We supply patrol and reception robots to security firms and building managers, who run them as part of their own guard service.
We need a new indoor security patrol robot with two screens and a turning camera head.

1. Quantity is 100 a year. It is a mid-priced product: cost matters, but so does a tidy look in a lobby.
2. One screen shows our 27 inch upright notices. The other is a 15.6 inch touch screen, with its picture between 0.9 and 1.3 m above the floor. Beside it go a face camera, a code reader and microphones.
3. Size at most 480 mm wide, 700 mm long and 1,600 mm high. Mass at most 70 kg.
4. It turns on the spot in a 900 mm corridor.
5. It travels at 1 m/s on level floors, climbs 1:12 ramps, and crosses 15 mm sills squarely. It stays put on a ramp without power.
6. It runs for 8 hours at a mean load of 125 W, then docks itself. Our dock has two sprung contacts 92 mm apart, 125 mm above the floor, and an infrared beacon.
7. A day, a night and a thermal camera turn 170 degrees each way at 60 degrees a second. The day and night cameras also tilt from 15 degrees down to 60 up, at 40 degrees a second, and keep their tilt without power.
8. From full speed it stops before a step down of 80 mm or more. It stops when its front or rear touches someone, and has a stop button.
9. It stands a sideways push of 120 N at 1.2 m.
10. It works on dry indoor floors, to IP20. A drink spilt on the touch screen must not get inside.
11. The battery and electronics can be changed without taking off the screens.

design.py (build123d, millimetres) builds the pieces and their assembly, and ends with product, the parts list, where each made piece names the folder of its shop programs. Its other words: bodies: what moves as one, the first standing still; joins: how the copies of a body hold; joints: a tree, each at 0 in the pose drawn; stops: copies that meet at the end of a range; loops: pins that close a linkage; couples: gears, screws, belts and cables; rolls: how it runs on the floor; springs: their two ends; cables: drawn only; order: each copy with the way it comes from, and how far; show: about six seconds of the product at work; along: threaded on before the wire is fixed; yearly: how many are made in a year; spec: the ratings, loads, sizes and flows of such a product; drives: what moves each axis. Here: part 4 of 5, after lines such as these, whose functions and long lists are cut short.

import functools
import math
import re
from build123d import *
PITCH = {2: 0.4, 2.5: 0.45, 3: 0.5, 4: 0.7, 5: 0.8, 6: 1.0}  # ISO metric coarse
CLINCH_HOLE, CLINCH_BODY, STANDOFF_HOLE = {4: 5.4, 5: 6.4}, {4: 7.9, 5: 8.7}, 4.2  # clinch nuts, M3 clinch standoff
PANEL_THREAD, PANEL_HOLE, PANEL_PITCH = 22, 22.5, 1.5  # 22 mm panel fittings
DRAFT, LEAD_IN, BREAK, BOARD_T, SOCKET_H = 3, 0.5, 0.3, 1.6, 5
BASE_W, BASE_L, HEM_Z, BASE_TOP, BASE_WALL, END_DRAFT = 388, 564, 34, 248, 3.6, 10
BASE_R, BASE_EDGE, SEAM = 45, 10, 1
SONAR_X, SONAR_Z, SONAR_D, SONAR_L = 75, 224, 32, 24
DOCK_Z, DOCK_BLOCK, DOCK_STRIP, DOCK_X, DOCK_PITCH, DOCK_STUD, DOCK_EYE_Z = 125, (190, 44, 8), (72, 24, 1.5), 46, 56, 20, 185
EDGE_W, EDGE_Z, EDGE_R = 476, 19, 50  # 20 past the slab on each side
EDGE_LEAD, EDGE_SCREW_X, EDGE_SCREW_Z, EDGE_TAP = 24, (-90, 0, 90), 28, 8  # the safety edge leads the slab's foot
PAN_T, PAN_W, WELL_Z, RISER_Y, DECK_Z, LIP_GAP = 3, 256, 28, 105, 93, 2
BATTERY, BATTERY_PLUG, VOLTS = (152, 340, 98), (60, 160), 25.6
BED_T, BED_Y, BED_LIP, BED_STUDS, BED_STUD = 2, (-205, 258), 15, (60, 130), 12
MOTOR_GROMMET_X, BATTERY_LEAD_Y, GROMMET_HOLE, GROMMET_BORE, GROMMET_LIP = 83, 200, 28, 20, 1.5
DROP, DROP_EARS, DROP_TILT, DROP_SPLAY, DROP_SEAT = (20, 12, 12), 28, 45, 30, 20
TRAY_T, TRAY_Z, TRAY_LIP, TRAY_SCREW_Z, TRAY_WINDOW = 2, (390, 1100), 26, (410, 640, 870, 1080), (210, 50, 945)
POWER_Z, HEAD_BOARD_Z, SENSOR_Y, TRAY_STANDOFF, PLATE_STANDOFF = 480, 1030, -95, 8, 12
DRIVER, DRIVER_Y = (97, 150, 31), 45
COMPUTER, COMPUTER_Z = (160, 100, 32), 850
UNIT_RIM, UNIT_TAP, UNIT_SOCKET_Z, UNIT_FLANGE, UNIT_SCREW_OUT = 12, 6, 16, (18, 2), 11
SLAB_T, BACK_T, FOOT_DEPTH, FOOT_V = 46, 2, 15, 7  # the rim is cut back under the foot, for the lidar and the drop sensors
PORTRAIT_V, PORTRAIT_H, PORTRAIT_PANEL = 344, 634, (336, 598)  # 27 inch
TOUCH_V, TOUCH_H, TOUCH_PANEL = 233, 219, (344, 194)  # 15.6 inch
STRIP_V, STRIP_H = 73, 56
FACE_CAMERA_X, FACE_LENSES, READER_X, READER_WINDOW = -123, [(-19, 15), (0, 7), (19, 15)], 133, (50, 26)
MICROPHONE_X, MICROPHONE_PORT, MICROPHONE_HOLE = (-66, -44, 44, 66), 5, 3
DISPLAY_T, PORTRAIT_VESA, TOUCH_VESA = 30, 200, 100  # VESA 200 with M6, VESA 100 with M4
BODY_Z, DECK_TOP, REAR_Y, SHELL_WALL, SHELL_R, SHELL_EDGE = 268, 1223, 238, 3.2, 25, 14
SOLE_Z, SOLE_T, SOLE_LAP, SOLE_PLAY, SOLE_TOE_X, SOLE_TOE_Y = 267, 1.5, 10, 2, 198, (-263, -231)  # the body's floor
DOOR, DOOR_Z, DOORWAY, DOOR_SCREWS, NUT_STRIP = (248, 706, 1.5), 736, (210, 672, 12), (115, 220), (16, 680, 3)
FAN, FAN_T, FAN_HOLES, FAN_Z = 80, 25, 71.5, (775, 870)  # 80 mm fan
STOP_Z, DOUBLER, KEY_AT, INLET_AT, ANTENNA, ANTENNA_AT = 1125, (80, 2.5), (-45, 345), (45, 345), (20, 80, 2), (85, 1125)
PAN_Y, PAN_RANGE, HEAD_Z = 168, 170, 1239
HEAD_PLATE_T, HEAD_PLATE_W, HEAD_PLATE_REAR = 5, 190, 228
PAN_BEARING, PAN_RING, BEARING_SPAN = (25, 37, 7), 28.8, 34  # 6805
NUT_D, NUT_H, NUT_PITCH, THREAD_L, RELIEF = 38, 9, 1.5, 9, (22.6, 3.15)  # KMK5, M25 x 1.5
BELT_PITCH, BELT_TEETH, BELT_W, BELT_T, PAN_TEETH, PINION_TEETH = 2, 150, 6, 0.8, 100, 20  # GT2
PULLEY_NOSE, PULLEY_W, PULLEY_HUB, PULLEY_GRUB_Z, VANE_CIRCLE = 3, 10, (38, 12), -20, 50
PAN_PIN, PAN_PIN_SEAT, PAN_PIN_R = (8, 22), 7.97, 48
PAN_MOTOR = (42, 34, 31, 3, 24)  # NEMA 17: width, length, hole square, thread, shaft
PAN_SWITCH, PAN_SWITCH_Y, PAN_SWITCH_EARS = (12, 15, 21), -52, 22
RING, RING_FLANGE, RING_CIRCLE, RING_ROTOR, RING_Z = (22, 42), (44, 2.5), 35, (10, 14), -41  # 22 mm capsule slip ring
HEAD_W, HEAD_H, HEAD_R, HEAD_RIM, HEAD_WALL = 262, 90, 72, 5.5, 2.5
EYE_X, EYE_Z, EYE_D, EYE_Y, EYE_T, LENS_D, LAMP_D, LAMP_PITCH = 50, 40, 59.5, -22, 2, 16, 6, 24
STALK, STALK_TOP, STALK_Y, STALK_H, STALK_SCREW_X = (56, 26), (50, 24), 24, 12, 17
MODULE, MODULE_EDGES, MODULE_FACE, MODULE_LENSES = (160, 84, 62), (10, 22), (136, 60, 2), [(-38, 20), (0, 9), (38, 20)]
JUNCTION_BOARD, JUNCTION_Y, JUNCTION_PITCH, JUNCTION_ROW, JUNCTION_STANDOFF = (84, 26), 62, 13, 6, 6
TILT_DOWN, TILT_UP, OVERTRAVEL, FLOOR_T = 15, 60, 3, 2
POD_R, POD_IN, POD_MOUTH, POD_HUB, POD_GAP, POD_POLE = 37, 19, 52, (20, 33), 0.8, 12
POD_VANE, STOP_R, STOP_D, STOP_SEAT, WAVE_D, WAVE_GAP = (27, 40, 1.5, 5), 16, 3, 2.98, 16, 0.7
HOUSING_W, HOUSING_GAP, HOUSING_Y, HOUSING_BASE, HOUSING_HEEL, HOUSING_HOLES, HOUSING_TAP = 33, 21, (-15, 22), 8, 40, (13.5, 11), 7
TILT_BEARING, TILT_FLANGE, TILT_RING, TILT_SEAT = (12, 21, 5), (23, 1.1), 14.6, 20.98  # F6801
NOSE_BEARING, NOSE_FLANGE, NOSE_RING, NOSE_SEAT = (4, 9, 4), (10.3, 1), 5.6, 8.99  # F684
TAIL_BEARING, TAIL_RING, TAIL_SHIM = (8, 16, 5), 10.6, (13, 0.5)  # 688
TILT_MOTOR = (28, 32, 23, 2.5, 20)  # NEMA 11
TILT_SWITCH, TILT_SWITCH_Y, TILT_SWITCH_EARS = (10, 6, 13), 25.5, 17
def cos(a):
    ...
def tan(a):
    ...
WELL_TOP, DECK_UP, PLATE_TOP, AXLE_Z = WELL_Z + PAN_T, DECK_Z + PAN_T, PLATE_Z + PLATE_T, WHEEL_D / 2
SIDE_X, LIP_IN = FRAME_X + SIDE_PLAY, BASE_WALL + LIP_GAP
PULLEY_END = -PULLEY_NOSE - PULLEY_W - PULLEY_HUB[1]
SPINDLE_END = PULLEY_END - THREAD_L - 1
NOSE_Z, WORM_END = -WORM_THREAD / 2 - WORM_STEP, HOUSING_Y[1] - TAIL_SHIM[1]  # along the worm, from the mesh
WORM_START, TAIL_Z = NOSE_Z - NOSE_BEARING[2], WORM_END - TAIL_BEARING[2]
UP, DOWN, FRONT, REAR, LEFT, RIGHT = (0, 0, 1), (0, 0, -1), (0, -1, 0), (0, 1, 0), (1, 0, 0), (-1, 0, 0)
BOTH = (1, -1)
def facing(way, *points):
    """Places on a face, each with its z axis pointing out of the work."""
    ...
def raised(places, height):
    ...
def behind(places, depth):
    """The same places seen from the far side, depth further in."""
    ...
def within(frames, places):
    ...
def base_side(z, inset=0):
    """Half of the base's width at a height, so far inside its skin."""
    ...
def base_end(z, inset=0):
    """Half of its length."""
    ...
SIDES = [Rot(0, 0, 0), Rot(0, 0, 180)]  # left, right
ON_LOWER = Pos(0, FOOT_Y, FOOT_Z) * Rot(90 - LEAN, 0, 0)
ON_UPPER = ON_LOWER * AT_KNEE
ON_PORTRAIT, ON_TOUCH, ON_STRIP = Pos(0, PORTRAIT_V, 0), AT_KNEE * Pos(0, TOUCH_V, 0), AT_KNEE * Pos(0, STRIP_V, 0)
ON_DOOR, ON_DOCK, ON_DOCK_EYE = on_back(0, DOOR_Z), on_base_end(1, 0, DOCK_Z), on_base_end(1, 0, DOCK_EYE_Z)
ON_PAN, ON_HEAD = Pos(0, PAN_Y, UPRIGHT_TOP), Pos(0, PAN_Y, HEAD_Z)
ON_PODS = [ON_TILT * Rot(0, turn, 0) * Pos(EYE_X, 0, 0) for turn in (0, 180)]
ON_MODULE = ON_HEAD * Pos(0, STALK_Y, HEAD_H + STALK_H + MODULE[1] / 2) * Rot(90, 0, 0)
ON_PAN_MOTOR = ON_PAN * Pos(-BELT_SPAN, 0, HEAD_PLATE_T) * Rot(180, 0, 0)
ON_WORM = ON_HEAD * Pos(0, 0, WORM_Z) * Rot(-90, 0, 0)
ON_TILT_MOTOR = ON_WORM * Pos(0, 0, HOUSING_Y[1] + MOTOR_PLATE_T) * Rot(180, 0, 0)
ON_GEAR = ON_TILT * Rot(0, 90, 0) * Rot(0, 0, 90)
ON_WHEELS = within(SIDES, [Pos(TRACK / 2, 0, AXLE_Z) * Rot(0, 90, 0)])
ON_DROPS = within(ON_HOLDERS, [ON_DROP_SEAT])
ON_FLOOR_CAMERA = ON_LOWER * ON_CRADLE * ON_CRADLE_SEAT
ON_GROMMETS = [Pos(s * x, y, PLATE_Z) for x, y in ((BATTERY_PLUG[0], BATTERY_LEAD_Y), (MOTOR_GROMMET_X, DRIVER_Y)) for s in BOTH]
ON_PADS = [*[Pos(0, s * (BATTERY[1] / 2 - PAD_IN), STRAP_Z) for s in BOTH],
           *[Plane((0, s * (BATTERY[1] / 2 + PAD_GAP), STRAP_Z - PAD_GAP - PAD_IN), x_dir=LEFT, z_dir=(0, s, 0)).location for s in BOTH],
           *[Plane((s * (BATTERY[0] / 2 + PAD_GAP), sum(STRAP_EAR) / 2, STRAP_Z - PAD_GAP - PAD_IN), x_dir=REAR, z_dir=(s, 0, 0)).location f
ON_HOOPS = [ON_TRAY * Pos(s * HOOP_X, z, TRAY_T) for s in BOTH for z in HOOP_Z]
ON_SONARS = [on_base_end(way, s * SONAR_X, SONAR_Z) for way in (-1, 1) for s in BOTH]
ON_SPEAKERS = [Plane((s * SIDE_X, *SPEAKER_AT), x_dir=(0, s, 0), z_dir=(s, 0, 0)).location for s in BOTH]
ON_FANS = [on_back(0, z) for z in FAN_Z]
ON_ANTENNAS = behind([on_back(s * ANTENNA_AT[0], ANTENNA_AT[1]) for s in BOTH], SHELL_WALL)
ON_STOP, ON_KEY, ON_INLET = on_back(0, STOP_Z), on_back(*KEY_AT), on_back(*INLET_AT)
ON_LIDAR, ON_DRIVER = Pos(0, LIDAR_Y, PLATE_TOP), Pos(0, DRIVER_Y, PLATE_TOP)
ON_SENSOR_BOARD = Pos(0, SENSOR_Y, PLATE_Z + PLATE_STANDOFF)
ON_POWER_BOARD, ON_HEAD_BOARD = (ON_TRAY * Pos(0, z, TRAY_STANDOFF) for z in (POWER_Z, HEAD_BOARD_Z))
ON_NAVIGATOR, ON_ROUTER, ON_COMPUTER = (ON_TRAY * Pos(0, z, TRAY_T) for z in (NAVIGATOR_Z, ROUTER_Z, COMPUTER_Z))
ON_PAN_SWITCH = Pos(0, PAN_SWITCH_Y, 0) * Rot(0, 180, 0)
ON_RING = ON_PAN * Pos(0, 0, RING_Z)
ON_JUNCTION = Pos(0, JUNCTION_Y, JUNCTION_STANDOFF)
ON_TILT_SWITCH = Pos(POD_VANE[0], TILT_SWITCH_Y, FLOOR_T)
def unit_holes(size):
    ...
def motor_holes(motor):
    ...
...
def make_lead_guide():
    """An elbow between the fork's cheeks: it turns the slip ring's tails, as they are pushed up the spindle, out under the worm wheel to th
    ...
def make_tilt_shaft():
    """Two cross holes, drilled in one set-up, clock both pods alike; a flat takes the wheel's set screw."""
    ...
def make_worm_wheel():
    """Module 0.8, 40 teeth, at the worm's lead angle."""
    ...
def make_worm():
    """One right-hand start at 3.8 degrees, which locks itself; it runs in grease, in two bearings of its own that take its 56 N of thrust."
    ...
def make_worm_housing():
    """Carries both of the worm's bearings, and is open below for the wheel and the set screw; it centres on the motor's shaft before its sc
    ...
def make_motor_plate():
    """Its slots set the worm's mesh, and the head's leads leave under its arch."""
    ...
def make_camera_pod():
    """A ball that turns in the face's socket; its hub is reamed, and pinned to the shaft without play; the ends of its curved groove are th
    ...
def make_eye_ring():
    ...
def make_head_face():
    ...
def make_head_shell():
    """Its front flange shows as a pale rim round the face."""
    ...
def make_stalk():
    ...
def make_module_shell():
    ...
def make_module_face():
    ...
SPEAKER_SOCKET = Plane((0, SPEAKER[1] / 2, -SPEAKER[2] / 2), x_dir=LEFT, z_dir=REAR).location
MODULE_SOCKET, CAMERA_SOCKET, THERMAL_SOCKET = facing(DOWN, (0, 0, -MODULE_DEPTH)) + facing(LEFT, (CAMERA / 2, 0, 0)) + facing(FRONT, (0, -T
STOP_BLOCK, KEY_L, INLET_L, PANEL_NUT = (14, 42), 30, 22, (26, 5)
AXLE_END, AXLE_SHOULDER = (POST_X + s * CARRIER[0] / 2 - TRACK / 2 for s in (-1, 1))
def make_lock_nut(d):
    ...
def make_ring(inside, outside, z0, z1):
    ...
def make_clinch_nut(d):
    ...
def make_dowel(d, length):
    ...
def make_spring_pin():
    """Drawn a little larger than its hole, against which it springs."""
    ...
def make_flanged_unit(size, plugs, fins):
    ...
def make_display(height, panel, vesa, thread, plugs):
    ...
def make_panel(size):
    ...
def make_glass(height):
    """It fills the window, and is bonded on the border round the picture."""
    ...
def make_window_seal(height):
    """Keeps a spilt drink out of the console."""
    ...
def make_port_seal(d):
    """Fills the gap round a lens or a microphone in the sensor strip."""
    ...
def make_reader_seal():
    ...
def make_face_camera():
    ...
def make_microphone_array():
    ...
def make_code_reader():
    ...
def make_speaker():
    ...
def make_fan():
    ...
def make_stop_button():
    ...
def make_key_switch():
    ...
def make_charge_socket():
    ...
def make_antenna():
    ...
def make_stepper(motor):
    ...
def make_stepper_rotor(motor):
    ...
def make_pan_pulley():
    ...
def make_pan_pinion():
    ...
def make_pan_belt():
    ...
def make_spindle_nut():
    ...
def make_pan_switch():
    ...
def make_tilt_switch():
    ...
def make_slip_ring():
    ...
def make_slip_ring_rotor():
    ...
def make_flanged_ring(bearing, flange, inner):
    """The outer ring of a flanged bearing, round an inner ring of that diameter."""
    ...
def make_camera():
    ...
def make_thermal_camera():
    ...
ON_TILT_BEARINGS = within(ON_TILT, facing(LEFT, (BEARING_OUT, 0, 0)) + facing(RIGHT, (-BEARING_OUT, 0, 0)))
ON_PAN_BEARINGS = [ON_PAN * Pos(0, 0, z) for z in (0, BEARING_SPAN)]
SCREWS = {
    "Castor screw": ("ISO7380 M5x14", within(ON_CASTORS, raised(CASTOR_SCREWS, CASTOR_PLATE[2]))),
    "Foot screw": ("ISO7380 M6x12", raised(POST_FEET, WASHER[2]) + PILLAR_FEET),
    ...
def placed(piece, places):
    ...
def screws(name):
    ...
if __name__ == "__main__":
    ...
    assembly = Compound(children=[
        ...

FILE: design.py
        ON_COMPUTER * make_flanged_unit(COMPUTER, COMPUTER_SOCKETS, 15),  # Interface computer-1
        ON_LOWER * make_bezel(),  # Bezel-1
        *placed(make_bezel_boss(), within(ON_LOWER, raised(BOSS_HOLES, -BACK_T))),  # Bezel boss
        ON_LOWER * make_back_plate(),  # Back plate-1
        ON_LOWER * ON_PORTRAIT * make_display(PORTRAIT_H, PORTRAIT_PANEL, PORTRAIT_VESA, 6, DISPLAY_SOCKETS),  # Portrait display-1
        ON_LOWER * ON_PORTRAIT * make_panel(PORTRAIT_PANEL),  # Portrait panel-1
        ON_LOWER * ON_PORTRAIT * make_glass(PORTRAIT_H),  # Portrait glass-1
        ON_LOWER * ON_TOUCH * make_display(TOUCH_H, TOUCH_PANEL, TOUCH_VESA, 4, TOUCH_SOCKETS),  # Touch display-1
        ON_LOWER * ON_TOUCH * make_panel(TOUCH_PANEL),  # Touch panel-1
        ON_LOWER * ON_TOUCH * make_glass(TOUCH_H),  # Touch glass-1
        ON_LOWER * ON_TOUCH * make_window_seal(TOUCH_H),  # Touch seal-1
        ON_LOWER * ON_STRIP * make_window_seal(STRIP_H),  # Strip seal-1
        ON_LOWER * ON_PORTRAIT * make_window_seal(PORTRAIT_H),  # Portrait seal-1
        *placed(make_port_seal(FACE_LENSES[0][1]), within(ON_LOWER * ON_STRIP, [Pos(FACE_CAMERA_X + FACE_LENSES[k][0], 0, 0) for k in (0, 2)])),  # Lens seal
        ON_LOWER * ON_STRIP * Pos(FACE_CAMERA_X + FACE_LENSES[1][0], 0, 0) * make_port_seal(FACE_LENSES[1][1]),  # Small lens seal-1
        *placed(make_port_seal(MICROPHONE_PORT), within(ON_LOWER * ON_STRIP, [Pos(x, 0, 0) for x in MICROPHONE_X])),  # Microphone seal
        ON_LOWER * ON_STRIP * Pos(READER_X, 0, 0) * make_reader_seal(),  # Reader seal-1
        ON_LOWER * ON_STRIP * make_sensor_carrier(),  # Sensor carrier-1
        ON_LOWER * ON_STRIP * make_sensor_strip(),  # Sensor strip-1
        ON_LOWER * ON_STRIP * Pos(FACE_CAMERA_X, 0, 0) * make_face_camera(),  # Face camera-1
        ON_LOWER * ON_STRIP * make_microphone_array(),  # Microphone array-1
        ON_LOWER * ON_STRIP * Pos(READER_X, 0, 0) * make_code_reader(),  # Code reader-1
        make_left_side_panel(),  # Left side panel-1
        make_right_side_panel(),  # Right side panel-1
        make_body_floor(),  # Body floor-1
        *placed(make_clinch_nut(4), behind(SOLE_HOLES, SOLE_T)),  # Floor nut
        *placed(make_speaker(), ON_SPEAKERS),  # Speaker
        make_rear_shell(),  # Rear shell-1
        *placed(make_nut_strip(), [ON_DOOR * Pos(s * DOOR_SCREWS[0], 0, -SHELL_WALL) for s in BOTH]),  # Nut strip
        ON_DOOR * make_service_door(),  # Service door-1
        *placed(make_fan(), ON_FANS),  # Fan
        *placed(make_lock_nut(4), within(ON_FANS, behind(FAN_SCREWS, FAN_T))),  # Fan nut
        *placed(make_antenna(), ON_ANTENNAS),  # Antenna
        behind([ON_STOP], SHELL_WALL)[0] * make_stop_doubler(),  # Stop doubler-1
        ON_STOP * make_stop_button(),  # Stop button-1
        ON_KEY * make_key_switch(),  # Key switch-1
        ON_INLET * make_charge_socket(),  # Charge socket-1
        ON_PAN * make_head_plate(),  # Head plate-1
        ON_PAN * make_head_seat(),  # Head seat-1
        *placed(make_ring(PAN_RING + 0.5, PAN_BEARING[1], 0, PAN_BEARING[2]), ON_PAN_BEARINGS),  # Pan outer ring
        *placed(make_ring(PAN_BEARING[0], PAN_RING, 0, PAN_BEARING[2]), ON_PAN_BEARINGS),  # Pan inner ring
        ON_PAN * Pos(0, 0, PAN_BEARING[2]) * make_outer_spacer(),  # Outer spacer-1
        ON_PAN * Pos(0, 0, PAN_BEARING[2]) * make_inner_spacer(),  # Inner spacer-1
        ON_PAN * make_neck_collar(),  # Neck collar-1
        ON_PAN * make_spindle(),  # Spindle-1
        ON_PAN * make_pan_pulley(),  # Pan pulley-1
        ON_PAN * Pos(0, 0, PULLEY_END) * make_spindle_nut(),  # Spindle nut-1
        ON_PAN * Pos(0, 0, -PULLEY_NOSE - PULLEY_W) * make_pan_vane(),  # Pan vane-1
        ON_PAN * Pos(0, PAN_PIN_R, HEAD_PLATE_T - PAN_PIN[1]) * make_dowel(*PAN_PIN),  # Pan stop pin-1
        ON_PAN * ON_PAN_SWITCH * make_pan_switch(),  # Pan switch-1
        ON_PAN_MOTOR * make_stepper(PAN_MOTOR),  # Pan motor-1
        ON_PAN_MOTOR * make_stepper_rotor(PAN_MOTOR),  # Pan rotor-1
        ON_PAN_MOTOR * make_pan_pinion(),  # Pan pinion-1
        ON_PAN * make_pan_belt(),  # Pan belt-1
        ON_PAN * make_ring_bracket(),  # Ring bracket-1
        ON_RING * make_slip_ring(),  # Slip ring-1
        ON_RING * make_slip_ring_rotor(),  # Slip ring rotor-1
        ON_PAN * Pos(0, 0, SPINDLE_END + 1) * make_neck_bush(),  # Neck bush-1
        ON_HEAD * Pos(0, 0, FLOOR_T + HOUSING_BASE) * make_lead_guide(),  # Lead guide-1
        ON_HEAD * make_head_floor(),  # Head floor-1
        ON_HEAD * ON_JUNCTION * make_junction_board(),  # Junction board-1
        *placed(make_ring(3, STANDOFF_HOLE, 0, JUNCTION_STANDOFF), within(ON_HEAD, behind(JUNCTION_FEET, 0))),  # Junction standoff
        ON_HEAD * make_tilt_housing(),  # Tilt housing-1
        *placed(make_flanged_ring(TILT_BEARING, TILT_FLANGE, TILT_RING), ON_TILT_BEARINGS),  # Tilt outer ring
        *placed(make_ring(TILT_BEARING[0], TILT_RING, -TILT_BEARING[2], 0), ON_TILT_BEARINGS),  # Tilt inner ring
        ON_HEAD * TILT_STOP_HOLE[0] * Pos(0, 0, -5) * make_dowel(STOP_D, 10),  # Tilt stop pin-1
        ON_GEAR * make_tilt_shaft(),  # Tilt shaft-1
        ON_GEAR * make_worm_wheel(),  # Worm wheel-1
        ON_WORM * make_worm(),  # Worm-1
        ON_WORM * make_worm_housing(),  # Worm housing-1

        ON_WORM * Pos(0, 0, NOSE_Z) * make_flanged_ring(NOSE_BEARING, NOSE_FLANGE, NOSE_RING),  # Nose outer ring-1
        ON_WORM * Pos(0, 0, WORM_START) * make_ring(NOSE_BEARING[0], NOSE_RING, 0, NOSE_BEARING[2]),  # Nose inner ring-1
        ON_WORM * Pos(0, 0, TAIL_Z) * make_ring(TAIL_RING + 0.5, TAIL_BEARING[1], 0, TAIL_BEARING[2]),  # Tail outer ring-1
        ON_WORM * Pos(0, 0, TAIL_Z) * make_ring(TAIL_BEARING[0], TAIL_RING, 0, TAIL_BEARING[2]),  # Tail inner ring-1
        ON_WORM * Pos(0, 0, WORM_END) * make_ring(TAIL_SHIM[0], TAIL_BEARING[1], 0, TAIL_SHIM[1]),  # Worm shim-1
        ON_HEAD * make_motor_plate(),  # Motor plate-1
        ON_TILT_MOTOR * make_stepper(TILT_MOTOR),  # Tilt motor-1
        ON_TILT_MOTOR * Rot(0, 0, -90) * make_stepper_rotor(TILT_MOTOR),  # Tilt rotor-1
        ON_HEAD * ON_TILT_SWITCH * make_tilt_switch(),  # Tilt switch-1
        *placed(make_ring(TILT_BEARING[0] + 0.2, WAVE_D, 0, WAVE_GAP), ON_TILT_BEARINGS),  # Wave washer
        *placed(make_camera_pod(), ON_PODS),  # Camera pod
        *placed(make_spring_pin(), within(ON_PODS, raised(POD_PIN_HOLE, -POD_HUB[0] / 2))),  # Pod pin
        *placed(make_eye_ring(), within(ON_PODS, facing(FRONT, (0, EYE_Y + EYE_T, 0)))),  # Eye ring
        ON_PODS[0] * make_camera(),  # Day camera-1
        ON_PODS[1] * make_camera(),  # Night camera-1
        ON_HEAD * make_head_face(),  # Head face-1
        ON_HEAD * make_head_shell(),  # Head shell-1
        ON_HEAD * Pos(0, STALK_Y, HEAD_H) * make_stalk(),  # Stalk-1
        ON_MODULE * make_module_shell(),  # Module shell-1
        ON_MODULE * Pos(0, 0, MODULE[2] / 2) * make_module_face(),  # Module face-1
        ON_MODULE * make_thermal_camera(),  # Thermal camera-1
        *screws("Castor screw"),  # Castor screw
        *screws("Foot screw"),  # Foot screw
        *screws("Edge screw"),  # Edge screw
        *screws("Drop screw"),  # Drop screw
        *screws("Holder screw"),  # Holder screw
        *screws("Floor camera screw"),  # Floor camera screw
        *screws("Cradle screw"),  # Cradle screw
        *screws("Sway screw"),  # Sway screw
        *screws("Cap screw"),  # Cap screw
        *screws("Strap screw"),  # Strap screw
        *screws("Lidar screw"),  # Lidar screw
        *screws("Deck nose screw"),  # Deck nose screw
        *screws("Driver screw"),  # Driver screw
        *screws("Sensor board screw"),  # Sensor board screw
        *screws("Upright screw"),  # Upright screw
        *screws("Cross screw"),  # Cross screw
        *screws("Pillar screw"),  # Pillar screw
        *screws("Post screw"),  # Post screw
        *screws("Heel screw"),  # Heel screw
        *screws("Gusset screw"),  # Gusset screw
        *screws("Cover screw"),  # Cover screw
        *screws("Unit screw"),  # Unit screw
        *screws("Board screw"),  # Board screw
        *screws("Hoop screw"),  # Hoop screw
        *screws("Tray screw"),  # Tray screw
        *screws("Bezel screw"),  # Bezel screw
        *screws("Portrait screw"),  # Portrait screw
        *screws("Touch screw"),  # Touch screw
        *screws("Strip screw"),  # Strip screw
        *screws("Speaker screw"),  # Speaker screw
        *screws("Lip screw"),  # Lip screw
        *screws("Floor screw"),  # Floor screw
        *screws("Side screw"),  # Side screw
        *screws("Shell screw"),  # Shell screw
        *screws("Fan screw"),  # Fan screw
        *screws("Door screw"),  # Door screw
        *screws("Seat screw"),  # Seat screw
        *screws("Collar screw"),  # Collar screw
        *screws("Pan motor screw"),  # Pan motor screw
        *screws("Pan switch screw"),  # Pan switch screw
        *screws("Vane screw"),  # Vane screw
        *screws("Ring screw"),  # Ring screw
        *screws("Bracket screw"),  # Bracket screw
        *screws("Pulley set screw"),  # Pulley set screw
        *screws("Pinion set screw"),  # Pinion set screw
        *screws("Head plate screw"),  # Head plate screw
        *screws("Spindle screw"),  # Spindle screw
        *screws("Wheel set screw"),  # Wheel set screw
        *screws("Worm set screw"),  # Worm set screw
        *screws("Tilt motor screw"),  # Tilt motor screw
        *screws("Motor plate screw"),  # Motor plate screw
        *screws("Tilt switch screw"),  # Tilt switch screw
        *screws("Junction screw"),  # Junction screw
        *screws("Camera screw"),  # Camera screw
        *screws("Face screw"),  # Face screw
        *screws("Head screw"),  # Head screw
        *screws("Stalk screw"),  # Stalk screw
        *screws("Thermal screw"),  # Thermal screw
    ])

# ---------------------------------------------------------------- cables


def lead(d, finish, start, out, moves, end, back):
    """A cable that leaves one socket straight for the distance out, turns at each move and enters the other from the distance back.
    A move changes the coordinates that it names; a body's name hands the cable over to that body. Bends have four diameters' radius."""
    body, corners = "frame", []
    if isinstance(start, tuple):
        body, start = start
    corners += [(body, start.position), (body, (start * Pos(0, 0, out)).position)]
    for move in moves:
        if isinstance(move, str):
            body = move
        else:
            corners.append((body, Vector(*(move.get(k, v) for k, v in zip("xyz", corners[-1][1])))))
    corners += [(body, (end * Pos(0, 0, back)).position), (body, end.position)]
    points = [p for _, p in corners]
    ways = [(b - a).normalized() for a, b in zip(points, points[1:])]
    through = [(corners[0][0], points[0], ways[0])]
    for (on, p), a, b in zip(corners[1:], ways, ways[1:]):
        reach = 4 * d * tan(a.get_angle(b) / 2)
        through += [(on, p - a * reach, a), (on, p + b * reach, b)] if reach > 0.5 else [(on, p, b)]
    through.append((body, points[-1], ways[-1]))
    return {"d": d, "finish": finish, "through": [[on, [round(v, 2) for v in p], [round(v, 3) for v in way]] for on, p, way in through]}


def power(name, shift=0):
    return ON_POWER_BOARD * Pos(POWER_PLUGS[name][0] + shift, POWER_PLUGS[name][1], BOARD_T)


def head(name):
    return ON_HEAD_BOARD * Pos(*HEAD_PLUGS[name], BOARD_T)


def sensor(name):
    return ON_SENSOR_BOARD * Pos(*SENSOR_PLUGS[name], BOARD_T)


def outlet(frame, way, point):
    return frame * facing(way, point)[0]


def tail(frame, length):
    return behind([frame], length)[0]


def riser(name, moves, end, back, d=4):
    """A supply lead up the left of the tray, each in a layer of its own."""
    return lead(d, RED, power(name), 18 + 5 * (*RISERS, "stop").index(name), [dict(x=POWER_LANE), *moves], end, back)


def junction(name, row=1):
    return ON_HEAD * ON_JUNCTION * Pos(JUNCTION_PLUGS[name], row * JUNCTION_ROW, BOARD_T)


def up_the_neck(name, d, finish):
    """A tail of the slip ring's rotor: up the spindle, with which it turns, through the lead guide and the motor plate's arch, to its socket on the junction board."""
    x, y = NECK_LEADS[name]
    start, end = ON_RING * Pos(x, y, RING_ROTOR[1]), junction(name, -1)
    return lead(d, finish, ("head", start), NECK_RUN - y - start.position.Z, [dict(y=PAN_Y + 30)], end, 13)


def from_the_ring(x, d, finish, out, moves, end, back):
    """Such a lead, on from the slip ring's fixed end."""
    return lead(d, finish, tail(ON_RING * Pos(x, 0, 0), RING[1]), out, moves, end, back)


def axle_lead(k, rise):
    return f"{('left', 'right')[k]} carrier", tail(ON_WHEELS[k] * Pos(-rise, 0, 0), -AXLE_END - 8)


def edge_lead(k):
    """From the inside of a safety edge's corner."""
    z, r = (EDGE_Z + HEM_Z) / 2, BASE_R - LIP_IN
    return outlet(SIDES[k], (-1, 1, 0), (base_side(z, LIP_IN) - r * (1 - cos(45)), r * (1 - cos(45)) - base_end(z, LIP_IN), z))


RED, BLACK, GREY, BLUE = "red rubber", "black rubber", "grey rubber", "blue rubber"
POWER_LANE, SIGNAL_LANE, WINDOW_Z, FLOOR_RUN, NECK_RUN = 120, -116, TRAY_WINDOW[2], 242, HEAD_Z + 17
NECK_LEADS = {"camera 1": (2.6, -1.3), "tilt motor": (0, -1.3), "camera 2": (-2.6, -1.3), "tilt home": (1.3, 1), "thermal": (-1.3, 1)}
NAV, NET, UI, DRIVE = ({name: frame * at for name, at in plugs.items()} for frame, plugs in
                       ((ON_NAVIGATOR, NAVIGATOR_SOCKETS), (ON_ROUTER, ROUTER_SOCKETS), (ON_COMPUTER, COMPUTER_SOCKETS), (ON_DRIVER, DRIVER_SOCKETS)))
PORTRAIT, TOUCH = ({name: ON_LOWER * frame * at for name, at in plugs.items()} for frame, plugs in ((ON_PORTRAIT, DISPLAY_SOCKETS), (ON_TOUCH, TOUCH_SOCKETS)))

# Rails, all from the 25.6 V 40 Ah pack through the 30 A fuse F1; the key switch, at "run", closes the main relay K1:
#   24 V stop loop, 1.5 A fuse F6: stop button -> transistor Q3 -> RUN. A stop has two stages:
#       RUN feeds the driver's stop input, through the button's second contact, and falls at once: the driver ramps both wheels down at 1.5 m/s2, with 4 N m each at most, within 0.7 s.
#       RUN also charges the capacitor that holds the delay relay K3 for 1 s more. K3 feeds the coil of the stop relay K2 and, through Q5, both brakes (0.33 A each, one lead each), which drop with it.
#       Q5 conducts only while the driver's brake output is on, which is while its motors hold the wheels: the brakes stay shut while the driver starts, and close at once if it trips.
#       The brakes' springs also apply whenever the key, a fuse or the pack opens; the key's third position, "push", frees them with all else off (1.5 A fuse F5).
#       Q3 conducts only while the sensor board holds SAFE high and no charger's plug grounds the socket's third pin. The board drops SAFE at a pressed or broken edge,
#       a drop sensor's range beyond its limit, a silent computer or its own watchdog. It reads K2's output (LIVE), so it finds a welded K2 or K3, and after any stop it waits for a reset.
#   24 V drives, 20 A peak: through K2 -> wheel driver -> phases, Hall and encoder lines of both hub motors
#       With K2 open a diode returns what the wheels generate to the pack, which holds this rail under 31 V; a suppressor takes its spikes.
#       1 m/s forward on the level, 0.5 on ramps and 0.3 squarely over sills (15 mm at most), but only while the lidar and the floor camera see 600 of clear floor, 100 past each side of the slab.
#       Otherwise and in reverse 0.1 m/s, and 0.08 in tight turns: from that it stops in 9, and its corners in 17, inside the safety edges' stroke of 22.
#   24 V head, 3 A fuse F4: also behind K2 -> head board (its own 5 V converter) -> DRV8825 drivers -> pan motor (1.2 A), tilt motor (0.7 A); both home switches are its inputs
#   24 V logic, 7.5 A fuse F3: navigation computer (-> lidar; by USB floor camera), interface computer (-> speakers; by USB touch glass, face camera, microphones, code reader),
#       router (-> three head cameras by passive PoE, antennas)
#   12 V, 3 A, from U1: portrait display; 12 V, 3 A, from U2: touch display and both fans
#   5 V, 3 A, from U3: sensor board (-> four sonars, five drop sensors, two safety edges, dock receiver)
#   charge, 29.2 V 8 A: dock strips or socket, each through an ideal diode (0.4 W), and the 10 A fuse F2
# The navigation computer reaches the wheel driver by CAN; the head board, the sensor board and the pack (charge, current, temperature) by RS485; and the rest through the router.
# The head's five leads plug into the junction board under the hood, and pass the pan axis through the slip ring, which unplugs at both ends.
# Each lead is drawn as one line without its plug; the dock's end in ring lugs between two nuts; all are tied to the hoops and to adhesive clips, with a service
# loop at each cover, at the hood and at the door
CABLES = [
    lead(7, RED, BATTERY_SOCKETS["power"], BATTERY_LEAD_Y - BATTERY[1] / 2, [dict(z=300)], power("battery"), 32),
    lead(3, GREY, BATTERY_SOCKETS["bus"], BATTERY_LEAD_Y - BATTERY[1] / 2, [dict(z=280), dict(x=SIGNAL_LANE - 12, y=184, z=390)], NAV["battery"], 53),
    lead(6, RED, power("drives"), 30, [], DRIVE["power"], 48),
    lead(2.5, BLACK, power("release"), 18, [dict(x=-60), dict(z=380), dict(x=-9, y=148, z=300)], DRIVE["release"], 28),
    *[lead(5, BLACK, axle_lead(k, -1.5), 27, [dict(x=s * 90, y=-55), dict(x=s * 88, z=135), "frame", dict(y=DRIVER_Y - 3, z=160)], DRIVE[side], 88 - DRIVER[0] / 2)
      for k, (s, side) in enumerate(zip(BOTH, ("left", "right")))],
    *[lead(3, RED, axle_lead(k, 2.7), 18, [dict(y=85), dict(z=130), "frame", dict(y=DRIVER_Y + 5, z=170), dict(z=280), *moves], power(f"{side} brake"), back)
      for k, (side, moves, back) in enumerate((("left", [dict(x=-78, y=110, z=330), dict(y=168, z=360)], 30), ("right", [dict(y=156, z=340)], 18)))],
    *[lead(3, colour, tail(ON_DOCK * Pos(s * (DOCK_PITCH / 2 - DOCK_X), 0, 0), DOCK_STUD - DOCK_BLOCK[2] - DOCK_STRIP[2]), 22, [dict(x=s * 30, y=230, z=226), dict(y=192, z=232), dict(z=320)], power("dock", -2.5 * s), 44)
      for s, colour in zip(BOTH, (RED, BLACK))],
    lead(5, RED, tail(ON_INLET, INLET_L), 22, [], power("inlet"), 58),
    lead(4, BLACK, tail(ON_KEY, KEY_L), 18, [], power("key"), 52),
    lead(4, RED, power("sensors"), 22, [dict(z=300), dict(x=19, y=100, z=270), dict(y=-25)], sensor("power"), 51),
    riser("navigator", [], NAV["power"], 45),
    riser("router", [], NET["power"], 55),
    riser("computer", [], UI["power"], 40),
    riser("portrait", [dict(z=WINDOW_Z - 70), dict(x=94, z=WINDOW_Z - 6), dict(y=30)], PORTRAIT["power"], 60),
    riser("touch", [dict(z=WINDOW_Z - 50), dict(x=82, z=WINDOW_Z + 10), dict(y=50)], TOUCH["power"], 40),
    riser("head", [dict(z=HEAD_BOARD_Z + HEAD_PLUGS["power"][1])], head("power"), 43),
    *[riser(f"fan {k}", [dict(z=z - 40)], outlet(fan, RIGHT, (-FAN / 2, 0, -FAN_T / 2)), 35, 2.5) for k, (fan, z) in enumerate(zip(ON_FANS, FAN_Z), 1)],
    riser("stop", [dict(z=STOP_Z - 60)], outlet(ON_STOP, RIGHT, (-STOP_BLOCK[0] / 2, 0, 7 - STOP_BLOCK[1])), 90),
    lead(3, BLACK, outlet(ON_STOP, LEFT, (STOP_BLOCK[0] / 2, 0, 7 - STOP_BLOCK[1])), 60, [dict(x=SIGNAL_LANE + 4, y=198, z=1050), dict(z=400), dict(x=9, y=176, z=280)], DRIVE["stop"], 56),
    lead(4, BLUE, ON_LIDAR * LIDAR_SOCKET, 70, [dict(y=-20), dict(y=20, z=236), dict(y=148), dict(x=-106, z=330)], NAV["lidar"], 31),
    lead(3, GREY, ON_FLOOR_CAMERA * FLOOR_CAMERA_SOCKET, 22, [dict(y=-230, z=350), dict(x=106, y=146)], NAV["floor camera"], 31),
    lead(4, GREY, DRIVE["bus"], 48, [dict(z=276), dict(x=SIGNAL_LANE + 2, z=350)], NAV["driver"], 39),
    lead(3, GREY, sensor("bus"), 38, [dict(x=-20, y=-20), dict(y=100), dict(x=-70, y=176), dict(z=310), dict(x=SIGNAL_LANE - 6, z=380)], NAV["sensors"], 47),
    lead(3, GREY, NAV["head"], 55, [dict(y=160, z=HEAD_BOARD_Z + HEAD_PLUGS["bus"][1])], head("bus"), 22),
    lead(4, BLUE, NAV["net"], 24, [], NET["navigator"], 34),
    lead(4, BLUE, NET["computer"], 43, [], UI["net"], 28),
    lead(2, BLACK, NET["antenna 1"], 38, [dict(y=210), dict(z=1020)], outlet(ON_ANTENNAS[0], REAR, (0, ANTENNA[1] / 2, 1)), 16),
    lead(2, BLACK, NET["antenna 2"], 30, [dict(y=204), dict(z=WINDOW_Z), dict(x=-ANTENNA_AT[0], z=1020)], outlet(ON_ANTENNAS[1], REAR, (0, ANTENNA[1] / 2, 1)), 16),
    lead(5, BLACK, UI["portrait"], 38, [dict(y=40)], PORTRAIT["video"], 60),
    lead(5, BLACK, UI["touch"], 52, [dict(y=50)], TOUCH["video"], 40),
    lead(3.5, GREY, UI["touch data"], 58, [dict(y=60)], TOUCH["data"], 40),
    *[lead(3.5, GREY, UI[name], 45, [dict(y=0)], ON_LOWER * ON_STRIP * at * MODULE_SOCKET, 50) for name, (at, _) in zip(("face", "microphones", "reader"), STRIP_MODULES)],
    *[lead(3, RED, UI[f"speaker {k}"], 32, [dict(y=70)], at * SPEAKER_SOCKET, 45) for k, at in enumerate(ON_SPEAKERS, 1)],
    *[lead(3, GREY, tail(at, SONAR_L), 14, [dict(x=s * 62, y=-165, z=FLOOR_RUN)], sensor(f"sonar {k}"), 23) for k, s, at in zip((1, 2), BOTH, ON_SONARS[:2])],
    *[lead(3, GREY, tail(at, SONAR_L), 12, [dict(y=180, z=228), dict(x=s * 76, y=140, z=FLOOR_RUN), dict(y=-30)], sensor(f"sonar {k}"), 23) for k, s, at in zip((3, 4), BOTH, ON_SONARS[2:])],
    *[lead(2.5, GREY, at * Pos(0, 0, DROP[2]), 16, [dict(x=SENSOR_PLUGS[f"drop {k}"][0], y=-160, z=305)], sensor(f"drop {k}"), 86) for k, at in enumerate(ON_DROPS[:3], 1)],
    *[lead(2.5, GREY, at * Pos(0, 0, DROP[2]), 14, [dict(x=s * 96, y=228, z=204), dict(z=FLOOR_RUN - 6), dict(x=s * 68, y=140, z=FLOOR_RUN - 4), dict(y=-20)], sensor(f"drop {k}"), 19)
      for k, s, at in zip((4, 5), BOTH, ON_DROPS[3:])],
    lead(2.5, GREY, tail(ON_DOCK_EYE, SONAR_L), 20, [dict(x=-20, y=228, z=198), dict(z=FLOOR_RUN + 1), dict(x=-58, y=140), dict(y=-40)], sensor("dock"), 24),
    lead(2.5, BLACK, edge_lead(0), 10, [dict(x=159, y=-226, z=FLOOR_RUN - 10), dict(x=38, y=-150, z=FLOOR_RUN - 10)], sensor("edge 1"), 13),
    lead(2.5, BLACK, edge_lead(1), 10, [dict(x=-159, y=226, z=FLOOR_RUN - 10), dict(x=-166, y=170), dict(y=-90), dict(x=-80, y=-100, z=FLOOR_RUN - 6)], sensor("edge 2"), 17),
    lead(3, BLACK, outlet(ON_PAN_MOTOR, RIGHT, (-PAN_MOTOR[0] / 2, 0, 6 - PAN_MOTOR[1])), 34, [dict(z=1135), dict(x=-70, z=1085)], head("pan motor"), 30),
    lead(2.5, GREY, outlet(ON_PAN * ON_PAN_SWITCH, FRONT, (0, -PAN_SWITCH[1] / 2, 8)), 16, [dict(x=-26, z=1114), dict(y=152)], head("pan home"), 14),
    *[lead(2.5, BLUE, ("pods", pod * CAMERA_SOCKET), 38, ["head", dict(y=PAN_Y + 60)], junction(name), 32) for pod, name in zip(ON_PODS, ("camera 1", "camera 2"))],
    lead(2.5, BLUE, ("head", ON_MODULE * THERMAL_SOCKET), 47, [dict(x=-30, y=PAN_Y + 46), dict(x=-88, y=PAN_Y + 50, z=HEAD_Z + 56)], junction("thermal"), 40),
    lead(2.5, BLACK, ("head", tail(ON_TILT_MOTOR, TILT_MOTOR[1])), 12, [], junction("tilt motor"), 20),
    lead(2, GREY, ("head", outlet(ON_HEAD * ON_TILT_SWITCH, REAR, (0, TILT_SWITCH[1] / 2, 2))), 15, [dict(x=34, z=HEAD_Z + 32)], junction("tilt home"), 22),
    *[up_the_neck(name, d, finish) for name, d, finish in (("camera 1", 2.5, BLUE), ("camera 2", 2.5, BLUE), ("thermal", 2.5, BLUE), ("tilt motor", 2.5, BLACK), ("tilt home", 2, GREY))],
    *[from_the_ring(x, 2.5, BLUE, out, [dict(x=SIGNAL_LANE + dx, y=y, z=1020), dict(z=840)], NET[name], 51 - dx)
      for name, x, out, dx, y in (("camera 1", 0, 44, 0, 188), ("camera 2", -6, 28, 5, 176), ("thermal", -3, 36, -5, 182))],
    from_the_ring(3, 2.5, BLACK, 24, [], head("tilt motor"), 24),
    from_the_ring(6, 2, GREY, 12, [], head("tilt home"), 18),
]

# ---------------------------------------------------------------- product


def made(material, finish, **more):
    return {"material": material, "finish": finish, **more}


def unit(name, grams, finish, threads=(), material=None):
    return {"bought": name, "grams": grams, "finish": finish, **({"threads": list(threads)} if threads else {}), **({"material": material} if material else {})}


def thread(places, d, depth, male=False, pitch=None):
    return [{"male": male, "d": d, "pitch": pitch or PITCH[d], "from": list(p.position), "to": list((p * Pos(0, 0, -depth)).position)} for p in places]


def panel_thread(length):
    return thread([Pos()], PANEL_THREAD, length, True, PANEL_PITCH)


def copies(name, first=None, last=None):
    """Name-1 to Name-first, or Name-first to Name-last; all of them for a screw."""
    first, last = (first, last) if last else (1, first or len(SCREWS[name][1]))
    return [f"{name}-{k}" for k in range(first, last + 1)]


def ones(*names):
    return [f"{name}-1" for name in names]


def axis(frame):
    return [round(v, 4) for v in Plane(frame).z_dir]


def put(names, way=None, travel=30):
    names = [names] if isinstance(names, str) else names
    return {"put": names, **({"from": axis(way) if isinstance(way, Location) else list(way), "travel": travel} if way else {})}


def drive_in(name, first=1, last=None):
    """Screws go in along their own axes; those that are parallel, in one step."""
    standard, places = SCREWS[name]
    steps = {}
    for k in range(first, (last or len(places)) + 1):
        steps.setdefault(tuple(axis(places[k - 1])), []).append(f"{name}-{k}")
    return [put(names, way, float(standard.split("x")[1]) + 8) for way, names in steps.items()]


def group(name, *steps):
    return {"group": name, "steps": list(steps)}


def flipped(frame):
    return frame * Rot(180, 0, 0)


ALU, SHEET_ALU, STEEL, WHITE, SLATE = "aluminium 6061-T6", "aluminium 5052-H32", "mild steel S235", "#f6f6f4", "#2c3844"
MADE = {
    "Chassis pan": made(STEEL, "black paint"), "Top plate": made(ALU, "aluminium"), "Pillar": made(ALU, "aluminium"), "Guide post": made("stainless steel 303", "stainless steel"),
    "Buffer": made("rubber NR", "black rubber"), "Wheel spring": made("spring steel", "zinc steel"), "Wheel carrier": made(ALU, "aluminium"), "Guide bush": made("phosphor bronze", "bronze"),
    "Axle cap": made(STEEL, "zinc steel"), "Battery tray": made(SHEET_ALU, "aluminium"), "Drop holder": made("PA12", "black plastic"), "Battery strap": made("steel DC01", "zinc steel"), "Sensor board": made("FR4", "green plastic"),
    "Front cover": made("ABS", f"{WHITE} plastic"), "Rear cover": made("ABS", f"{WHITE} plastic"), "Charging block": made("PA12", "black plastic"), "Charging strip": made("copper", "nickel"),
    "Sway bar": made(STEEL, "zinc steel"), "Sway roller": made("phosphor bronze", "bronze"), "Sway seat": made("PA12", "black plastic"), "Sway cap": made("PA12", "black plastic"),
    "Deck nose": made("PA12", "black plastic"), "Body floor": made(SHEET_ALU, "black paint"), "Camera cradle": made("PA12", "black plastic"),
    "Junction board": made("FR4", "green plastic"), "Lead guide": made("PA12", "black plastic"),
    "Upright": made("aluminium 6063-T6", "aluminium"), "Cross member": made("aluminium 6063-T6", "aluminium"), "Gusset": made(STEEL, "zinc steel"),
    "Board tray": made(SHEET_ALU, "aluminium"), "Power board": made("FR4", "green plastic"), "Head board": made("FR4", "green plastic"),
    "Bezel": made("ABS", f"{WHITE} plastic"), "Bezel boss": made("ABS", f"{WHITE} plastic"), "Back plate": made(SHEET_ALU, f"{WHITE} paint"),
    "Sensor carrier": made("PA12", "black plastic"), "Sensor strip": made("acrylic", "#0c0c0e plastic"),
    "Left side panel": made(SHEET_ALU, f"{WHITE} paint"), "Right side panel": made(SHEET_ALU, f"{WHITE} paint"), "Rear shell": made("ABS", f"{WHITE} plastic"),
    "Nut strip": made(STEEL, "zinc steel"), "Stop doubler": made("ABS", f"{WHITE} plastic"), "Cable hoop": made("PA12", "black plastic"), "Service door": made(SHEET_ALU, f"{WHITE} paint"),
    "Head plate": made(ALU, "aluminium"), "Head seat": made(ALU, "aluminium"), "Outer spacer": made(ALU, "aluminium"), "Inner spacer": made(ALU, "aluminium"),
    "Neck collar": made("PA12", "dark grey plastic"), "Pan vane": made("stainless steel 304", "stainless steel"),
    "Ring bracket": made("stainless steel 304", "stainless steel"), "Neck bush": made("rubber NR", "black rubber"), "Worm housing": made(ALU, "aluminium"),
    "Spindle": made("aluminium 7075-T6", "aluminium", threads=thread(facing(DOWN, (0, 0, SPINDLE_END)), PAN_BEARING[0], THREAD_L, True, NUT_PITCH)),
    "Head floor": made("structural steel S355", "black paint"), "Tilt housing": made(ALU, "aluminium"), "Tilt shaft": made("stainless steel 303", "stainless steel"),
    "Worm wheel": made("phosphor bronze", "bronze"), "Worm": made("stainless steel 303", "stainless steel"), "Motor plate": made("stainless steel 304", "stainless steel"),
    "Camera pod": made("PA12", f"{SLATE} paint"), "Eye ring": made("acrylic", "#9fb0be plastic"), "Head face": made("PA12", f"{SLATE} paint"), "Head shell": made("PA12", "#d9dbdc paint"),
    "Stalk": made("PA12", f"{WHITE} paint"), "Module shell": made("PA12", "#565c68 paint"), "Module face": made("acrylic", "#232c38 plastic"),
}
HUB, CASTOR = "6.5 inch hub motor 24 V 150 W with spring-applied brake 4 N m, Hall sensors, 1024 line encoder, solid tyre", "twin-wheel swivel castor 75 mm, 60 kg"
PORTRAIT_MONITOR, TOUCH_MONITOR = "open-frame LCD monitor 27 inch, 12 V 28 W", "open-frame touch monitor 15.6 inch with bonded touch glass, USB, 12 V 8 W"
SLIP_RING, NOSE_BALLS = "capsule slip ring 22 mm, 24 ways of 2 A, three 100 Mbit Ethernet channels, tails with plugs", "flanged ball bearing F684 4x9x4"
PAN_STEPPER, TILT_STEPPER, TILT_BALLS = "stepper motor NEMA 17, 0.28 N m, 1.2 A", "stepper motor NEMA 11, 0.07 N m, 0.7 A", "flanged ball bearing F6801 12x21x5"
BOUGHT = {
    "Hub stator": unit(HUB, 1400, "steel"), "Hub rotor": unit(HUB, 1150, "dark grey paint"), "Tyre": unit(HUB, 400, "black rubber", material="rubber"),
    "Wheel brake": unit(HUB, 550, "zinc steel"), "Brake disc": unit(HUB, 50, "steel"),
    "Castor plate": unit(CASTOR, 150, "zinc steel"), "Castor fork": unit(CASTOR, 105, "zinc steel"), "Castor wheel": unit(CASTOR, 150, "dark grey plastic"),
    "Battery": unit("LiFePO4 battery pack 25.6 V 40 Ah with BMS protection, thermistor and RS485 port", 8200, "#24508c plastic"),
    "Battery pad": unit("self-adhesive foam pad 80 x 20 x 3", 1, "black rubber", material="foam"),
    "Grommet": unit("open grommet for a 28 hole in 5 mm plate", 4, "black rubber", material="rubber"),
    "Window trim": unit("grommet strip for 2 mm sheet, 500 mm", 6, "black rubber", material="rubber"),
    "Safety edge": unit("pressure-sensitive safety edge with 8k2 end resistor, on a rail made to order", 250, "black rubber", thread(EDGE_HOLES, 4, EDGE_TAP)),
    "Drop sensor": unit("infrared time-of-flight range sensor 1 m, 2 degree beam, 100 Hz, analogue output 4 mV per mm, 5 V 0.15 W", 6, "black plastic"),
    "Floor camera": unit("time-of-flight depth camera module 100 x 60 degrees, 0.1 to 2 m, USB 5 V 1.5 W", 10, "black plastic", thread(FLOOR_CAMERA_HOLES, 2, 5)),
    "Upright seal": unit("self-adhesive closed-cell foam tape 1.5 thick, 75 long", 0.5, "black rubber", material="foam"),
    "Dock receiver": unit("infrared dock beacon receiver M22, 5 V 0.05 W", 16, "black plastic", panel_thread(SONAR_L)),
    "Lidar": unit("2D lidar 270 degrees 25 m, 24 V 3 W", 140, "black plastic", thread(LIDAR_SCREWS, 3, UNIT_TAP + 1)),
    "Wheel driver": unit("two-channel hub motor driver 24 V 15 A, CAN, 24 V stop input with a set ramp, isolated brake output", 420, "black paint", thread(unit_holes(DRIVER), 4, UNIT_TAP + 2)),
    "Sonar": unit("ultrasonic sensor M22, 5 V 0.1 W", 18, "#d4d6d8 plastic", panel_thread(SONAR_L)),
    "Panel nut": unit("panel nut M22x1.5", 4, "black plastic", thread([Pos(0, 0, PANEL_NUT[1])], PANEL_THREAD, PANEL_NUT[1], pitch=PANEL_PITCH)),
    "Plate standoff": {"bought": f"STANDOFF M3x{PLATE_STANDOFF}"}, "Tray standoff": {"bought": f"STANDOFF M3x{TRAY_STANDOFF}"}, "Clinch nut": {"bought": "CLINCH M4"}, "Contact nut": {"bought": "ISO4032 M4"},
    "Strap nut": {"bought": "CLINCH M5"}, "Castor nut": {"bought": "ISO7040 M5"}, "Heel nut": {"bought": "ISO7040 M6"}, "Fan nut": {"bought": "ISO10511 M4"},
    "Tray stud": {"bought": f"STUD M4x{BED_STUD}"}, "Contact stud": {"bought": f"STUD M4x{DOCK_STUD}"}, "Tray nut": {"bought": "ISO10511 M4"}, "Unit nut": {"bought": "CLINCH M4"},
    "Junction standoff": {"bought": f"STANDOFF M3x{JUNCTION_STANDOFF}"}, "Floor nut": {"bought": "CLINCH M4"},
    "Post washer": {"bought": "ISO7089 M6"}, "Hanger pin": {"bought": "ISO2338 6x10"}, "Sway washer": {"bought": "ISO7089 M5"}, "Sway nut": {"bought": "CLINCH M5"},
    "Navigation computer": unit("fanless navigation computer with inertial unit, 24 V 18 W", 900, "dark grey paint"),
    "Router": unit("4G and Wi-Fi router with five ports, passive PoE, 24 V 5 W", 380, "#30508a paint"),
    "Interface computer": unit("fanless interface computer with amplifier, 24 V 10 W", 550, "black paint"),
    "Portrait display": unit(PORTRAIT_MONITOR, 2900, "#4d5a66 paint", thread(vesa_holes(PORTRAIT_VESA), 6, 12)), "Portrait panel": unit(PORTRAIT_MONITOR, 2000, "#9aaab9 plastic"),
    "Portrait glass": unit("toughened cover glass 384 x 634 x 3", 1820, "clear", material="glass"),
    "Touch display": unit(TOUCH_MONITOR, 1050, "#08080a paint", thread(vesa_holes(TOUCH_VESA), 4, 12)), "Touch panel": unit(TOUCH_MONITOR, 450, "#242428 plastic"),
    "Touch glass": unit(TOUCH_MONITOR, 630, "#1c1c20 plastic", material="glass"),
    "Touch seal": unit("black polyurethane glazing sealant, 1.2 m bead", 4, "black rubber", material="rubber"), "Strip seal": unit("black polyurethane glazing sealant, 0.9 m bead", 3, "black rubber", material="rubber"),
    "Portrait seal": unit("black polyurethane glazing sealant, 2 m bead", 7, "black rubber", material="rubber"),
    "Lens seal": unit("black flowing silicone sealant, 50 mm bead", 0.05, "black rubber", material="rubber"), "Small lens seal": unit("black flowing silicone sealant, 23 mm bead", 0.02, "black rubber", material="rubber"),
    "Microphone seal": unit("black flowing silicone sealant, 17 mm bead", 0.02, "black rubber", material="rubber"), "Reader seal": unit("black flowing silicone sealant, 150 mm bead", 0.15, "black rubber", material="rubber"),
    "Face camera": unit("binocular face camera, USB 5 V 1.5 W", 45, "#b4b4b4 plastic", thread(module_holes(), 3, UNIT_TAP)),
    "Microphone array": unit("four-microphone array with waterproof membranes, USB 5 V 0.5 W", 60, "black plastic", thread(module_holes(), 3, UNIT_TAP)),
    "Code reader": unit("QR code and card reader, USB 5 V 1 W", 70, "white plastic", thread(module_holes(), 3, UNIT_TAP)),
    "Speaker": unit("boxed speaker 8 ohm 5 W", 140, "black plastic", thread(SPEAKER_HOLES, 4, UNIT_TAP + 2)),
    "Fan": unit("fan 80 x 25, 12 V 1.2 W", 80, "black plastic"),
    "Antenna": unit("self-adhesive 4G and Wi-Fi antenna", 6, "black plastic"),
    "Stop button": unit("latching emergency stop button 22 mm, two NC contacts, 24 V 3 A", 55, "#d01818 plastic", panel_thread(14)),
    "Key switch": unit("key switch 22 mm, three positions (push, off, run), 24 V 3 A", 50, "chrome", panel_thread(KEY_L)),
    "Charge socket": unit("charge socket 22 mm, two pins and an inhibit pin, 30 V 10 A", 25, "chrome", panel_thread(INLET_L)),
    "Pan outer ring": {"bought": "BEARING 6805"}, "Pan inner ring": {"bought": "BEARING 6805"},
    "Pan pulley": unit("GT2 timing pulley 100 teeth, bored 25 and tapped to order", 90, "aluminium", thread(PULLEY_GRUB, 4, 6.5) + thread(VANE_HOLES, 3, UNIT_TAP)),
    "Pan pinion": unit("GT2 timing pulley 20 teeth, 5 bore", 6, "aluminium", thread(PINION_GRUB, 3, 5.5)),
    "Pan belt": unit(f"GT2 timing belt {BELT_TEETH * BELT_PITCH} x {BELT_W}", 3, "black rubber", material="rubber"),
    "Slip ring": unit(SLIP_RING, 35, "black plastic"), "Slip ring rotor": unit(SLIP_RING, 15, "black plastic"),
    "Spindle nut": unit("self-locking bearing nut KMK5 M25x1.5", 30, "steel", thread([Pos()], PAN_BEARING[0], NUT_H, pitch=NUT_PITCH)),
    "Pan stop pin": {"bought": "ISO2338 8x22"}, "Tilt stop pin": {"bought": "ISO2338 3x10"}, "Pod pin": unit("slotted spring pin ISO 8752, 3 x 18", 0.6, "steel"),
    "Pan switch": unit("slotted optical switch 5 V, 5 mm gap", 4, "black plastic"), "Tilt switch": unit("slotted optical switch 5 V, 3 mm gap", 1, "black plastic"),
    "Pan motor": unit(PAN_STEPPER, 180, "black paint", thread(motor_holes(PAN_MOTOR), 3, 5)), "Pan rotor": unit(PAN_STEPPER, 50, "steel"),
    "Tilt motor": unit(TILT_STEPPER, 85, "black paint", thread(motor_holes(TILT_MOTOR), 2.5, 5)), "Tilt rotor": unit(TILT_STEPPER, 25, "steel"),
    "Tilt outer ring": unit(TILT_BALLS, 5, "steel"), "Tilt inner ring": unit(TILT_BALLS, 2, "steel"),

    "Nose outer ring": unit(NOSE_BALLS, 0.8, "steel"), "Nose inner ring": unit(NOSE_BALLS, 0.3, "steel"), "Tail outer ring": {"bought": "BEARING 688"}, "Tail inner ring": {"bought": "BEARING 688"},
    "Worm shim": unit("bearing shim 13 x 16 x 0.5", 0.3, "steel"),  # or the next thickness, to leave 0.05 of end play
    "Wave washer": unit("wave washer 12.2 x 16, free height 1.4", 0.2, "steel", material="spring steel"),  # drawn as its fitted envelope
    "Day camera": unit("network camera module 4 MP with four lamps, passive PoE 24 V 1.5 W", 45, "#39434d plastic", thread(CAMERA_HOLES, 2, 5)),
    "Night camera": unit("infrared network camera module with four lamps, passive PoE 24 V 1.5 W", 45, "#39434d plastic", thread(CAMERA_HOLES, 2, 5)),
    "Thermal camera": unit("thermal and visible camera module, passive PoE 24 V 2 W", 160, "#0a0c10 plastic", thread(THERMAL_HOLES, 3, UNIT_TAP + 1)),
    **{name: {"bought": standard} for name, (standard, _) in SCREWS.items()},
}

WHEEL_SIDES = list(enumerate(("left", "right"), 1))
CASTORS = list(enumerate(("left rear", "left front", "right rear", "right front"), 1))
SLAB_FRONT, CONSOLE_FRONT = ON_LOWER, ON_UPPER
ORDER = [
    put("Chassis pan-1"), put(copies("Strap nut", 4) + copies("Sway nut", 4), DOWN, 10),
    *[put(copies("Clinch nut", 17 + k, 18 + k), flipped(COVER_HOLES[k]), 10) for k in range(0, len(COVER_HOLES), 2)],
    put("Safety edge-1", FRONT), put("Safety edge-2", REAR), *drive_in("Edge screw"),
    put(copies("Sway seat", 2), UP), put("Sway bar-1", UP), put(copies("Sway cap", 2), UP), put(copies("Sway washer", 4), UP, 10), *drive_in("Sway screw"), put("Sway roller-1", LEFT), put("Sway roller-2", RIGHT),
    group("battery tray", put("Battery tray-1"), put(copies("Tray stud", 4), UP, 20)), put("@battery tray", UP), put(copies("Tray nut", 4), DOWN, 15),
    *[put([f"Castor {part}-{k}" for part in ("plate", "fork", "wheel")], DOWN) for k, _ in CASTORS], *drive_in("Castor screw"), put(copies("Castor nut", 16), UP, 15),
    put(copies("Pillar", 4), UP), *drive_in("Foot screw", 5, 8),
    put(copies("Buffer", 4), UP),
    *[step for k, side in WHEEL_SIDES for step in (
        group(f"{side} drive", put(f"Wheel carrier-{k}"), put(copies("Guide bush", 2 * k - 1, 2 * k), UP, 70), put([f"{part}-{k}" for part in ("Hub stator", "Hub rotor", "Wheel brake", "Brake disc", "Tyre")], UP, 120),
              put(f"Axle cap-{k}", UP), *drive_in("Cap screw", 4 * k - 3, 4 * k)), put(f"@{side} drive", ON_WHEELS[k - 1], 60))],
    put(copies("Wheel spring", 4), UP),
    *[step for k in range(1, 5) for step in (group(f"post {k}", put(f"Guide post-{k}"), put(f"Buffer-{k + 4}", DOWN, 100)), put(f"@post {k}", UP, 190))], put(copies("Post washer", 4), DOWN, 10), *drive_in("Foot screw", 1, 4),
    group("tower", put("Top plate-1"), put(copies("Grommet", len(ON_GROMMETS)), UP, 15), put(copies("Plate standoff", 4), DOWN), put("Sensor board-1", UP), *drive_in("Sensor board screw"),
          put("Lidar-1", UP), *drive_in("Lidar screw"), put("Deck nose-1", UP), *drive_in("Deck nose screw"), put("Wheel driver-1", UP), *drive_in("Driver screw"),
          put(copies("Upright", 2), UP), put(copies("Hanger pin", 2), LEFT, 15), put(copies("Hanger pin", 3, 4), RIGHT, 15), *drive_in("Upright screw"), put(copies("Cross member", 2), REAR, 50), *drive_in("Cross screw")),
    put("@tower", UP), *drive_in("Pillar screw"),  # the springs are drawn as fitted: the plate is pressed down on them, with 210 N, while these go in
    put("Gusset-1", RIGHT, 20), put("Gusset-2", LEFT, 20), put(copies("Post washer", 5, 6), UP, 10), *drive_in("Post screw"), *drive_in("Heel screw"), put(copies("Heel nut", 2), DOWN, 15), *drive_in("Gusset screw"),
    group("strap", put("Battery strap-1"), put(copies("Battery pad", len(ON_PADS)), DOWN, 120)),
    group("pack", put("Battery-1"), put("@strap", UP, 130)), put("@pack", REAR, 500), put(copies("Strap screw"), UP, PLATE_TOP - DECK_Z + 8),
    group("nose", put("Front cover-1"), put(copies("Sonar", 2), ON_SONARS[0], 40), put(copies("Panel nut", 2), flipped(ON_SONARS[0]))),
    put("Upright seal-1", LEFT), put("Upright seal-2", RIGHT), put("@nose", FRONT, 440), *drive_in("Cover screw", 1, 4),
    *[group(f"contact {k}", put(f"Charging strip-{k}"), put(copies("Contact stud", 2 * k - 1, 2 * k), ON_DOCK)) for k in (1, 2)],
    *[group(f"drop {k}", put(f"Drop holder-{k}"), put(f"Drop sensor-{k}", at), *drive_in("Drop screw", 2 * k - 1, 2 * k)) for k, at in enumerate(ON_DROPS, 1)],
    group("tail", put("Rear cover-1"), put(copies("Sonar", 3, 4) + ones("Dock receiver"), ON_DOCK, 40), put(copies("Panel nut", 3, 4) + ["Panel nut-8"], flipped(ON_DOCK)),
          put("Charging block-1", ON_DOCK), put("@contact 1", ON_DOCK), put("@contact 2", ON_DOCK), put(copies("Contact nut", 4), flipped(ON_DOCK)), put(copies("Contact nut", 5, 8), flipped(ON_DOCK)),
          *[put(f"@drop {k}", flipped(ON_DOCK)) for k in (4, 5)], *drive_in("Holder screw", 7, 10)),
    put("@tail", REAR, 310), *drive_in("Cover screw", 5, 8),
    group("tray", put("Board tray-1"), put(copies("Tray standoff", len(TRAY_BOARD_HOLES)) + copies("Unit nut", len(TRAY_UNIT_HOLES)), FRONT), put(copies("Clinch nut", 3), flipped(SHELL_HOLES[0]), 10), put(copies("Clinch nut", 4, 6), flipped(SHELL_HOLES[3]), 10),
          put("Window trim-1", REAR, 15), put(copies("Cable hoop", len(ON_HOOPS)), REAR), *drive_in("Hoop screw"),
          put(ones("Navigation computer", "Router", "Interface computer"), REAR), *drive_in("Unit screw"), put(ones("Power board", "Head board"), REAR), *drive_in("Board screw")),
    put("@tray", REAR, 60), *drive_in("Tray screw"),
    group("worm", put("Worm housing-1"), put(ones("Nose outer ring", "Nose inner ring"), REAR, 45), put("Worm-1", REAR, 45), put(ones("Tail outer ring", "Tail inner ring"), REAR, 15), put("Worm shim-1", REAR, 10)),
    group("tilt drive", put(ones("Tilt motor", "Tilt rotor")), put("Motor plate-1", FRONT, 40), put("@worm", FRONT, 40), *drive_in("Tilt motor screw"), *drive_in("Worm set screw")),
    group("top module", put("Module shell-1"), put("Thermal camera-1", FRONT, 60), *drive_in("Thermal screw"), put("Module face-1", FRONT)),
    group("hood", put("Head shell-1"), put("Stalk-1", UP), put("@top module", UP), *drive_in("Stalk screw")),
    group("head floor", put("Head floor-1"), put(copies("Junction standoff", 4), DOWN), put("Junction board-1", UP), *drive_in("Junction screw")),
    group("head", put("Tilt housing-1"), put("Lead guide-1", UP, 60), put("Tilt stop pin-1", LEFT), put(["Tilt outer ring-1", "Tilt inner ring-1"], LEFT), put(["Tilt outer ring-2", "Tilt inner ring-2"], RIGHT),
          put("Worm wheel-1", UP, 40), put("Tilt shaft-1", LEFT, 70), *drive_in("Wheel set screw"),
          put("@head floor", DOWN), put("Spindle-1", DOWN), *drive_in("Spindle screw"), put("Tilt switch-1", UP, 90), *drive_in("Tilt switch screw"),
          put("@tilt drive", UP, 80), *drive_in("Motor plate screw"), put("Wave washer-1", LEFT), put("Wave washer-2", RIGHT),
          put("Camera pod-1", LEFT, 60), put("Camera pod-2", RIGHT, 60), put(copies("Pod pin", 2), FRONT, 40), put(ones("Day camera", "Night camera"), FRONT, 50), *drive_in("Camera screw"),
          put(copies("Eye ring", 2), FRONT), put("Head face-1", FRONT, 50), *drive_in("Face screw")),
    group("pan drive", put(ones("Pan motor", "Pan rotor")), put("Pan pinion-1", DOWN), *drive_in("Pinion set screw")),
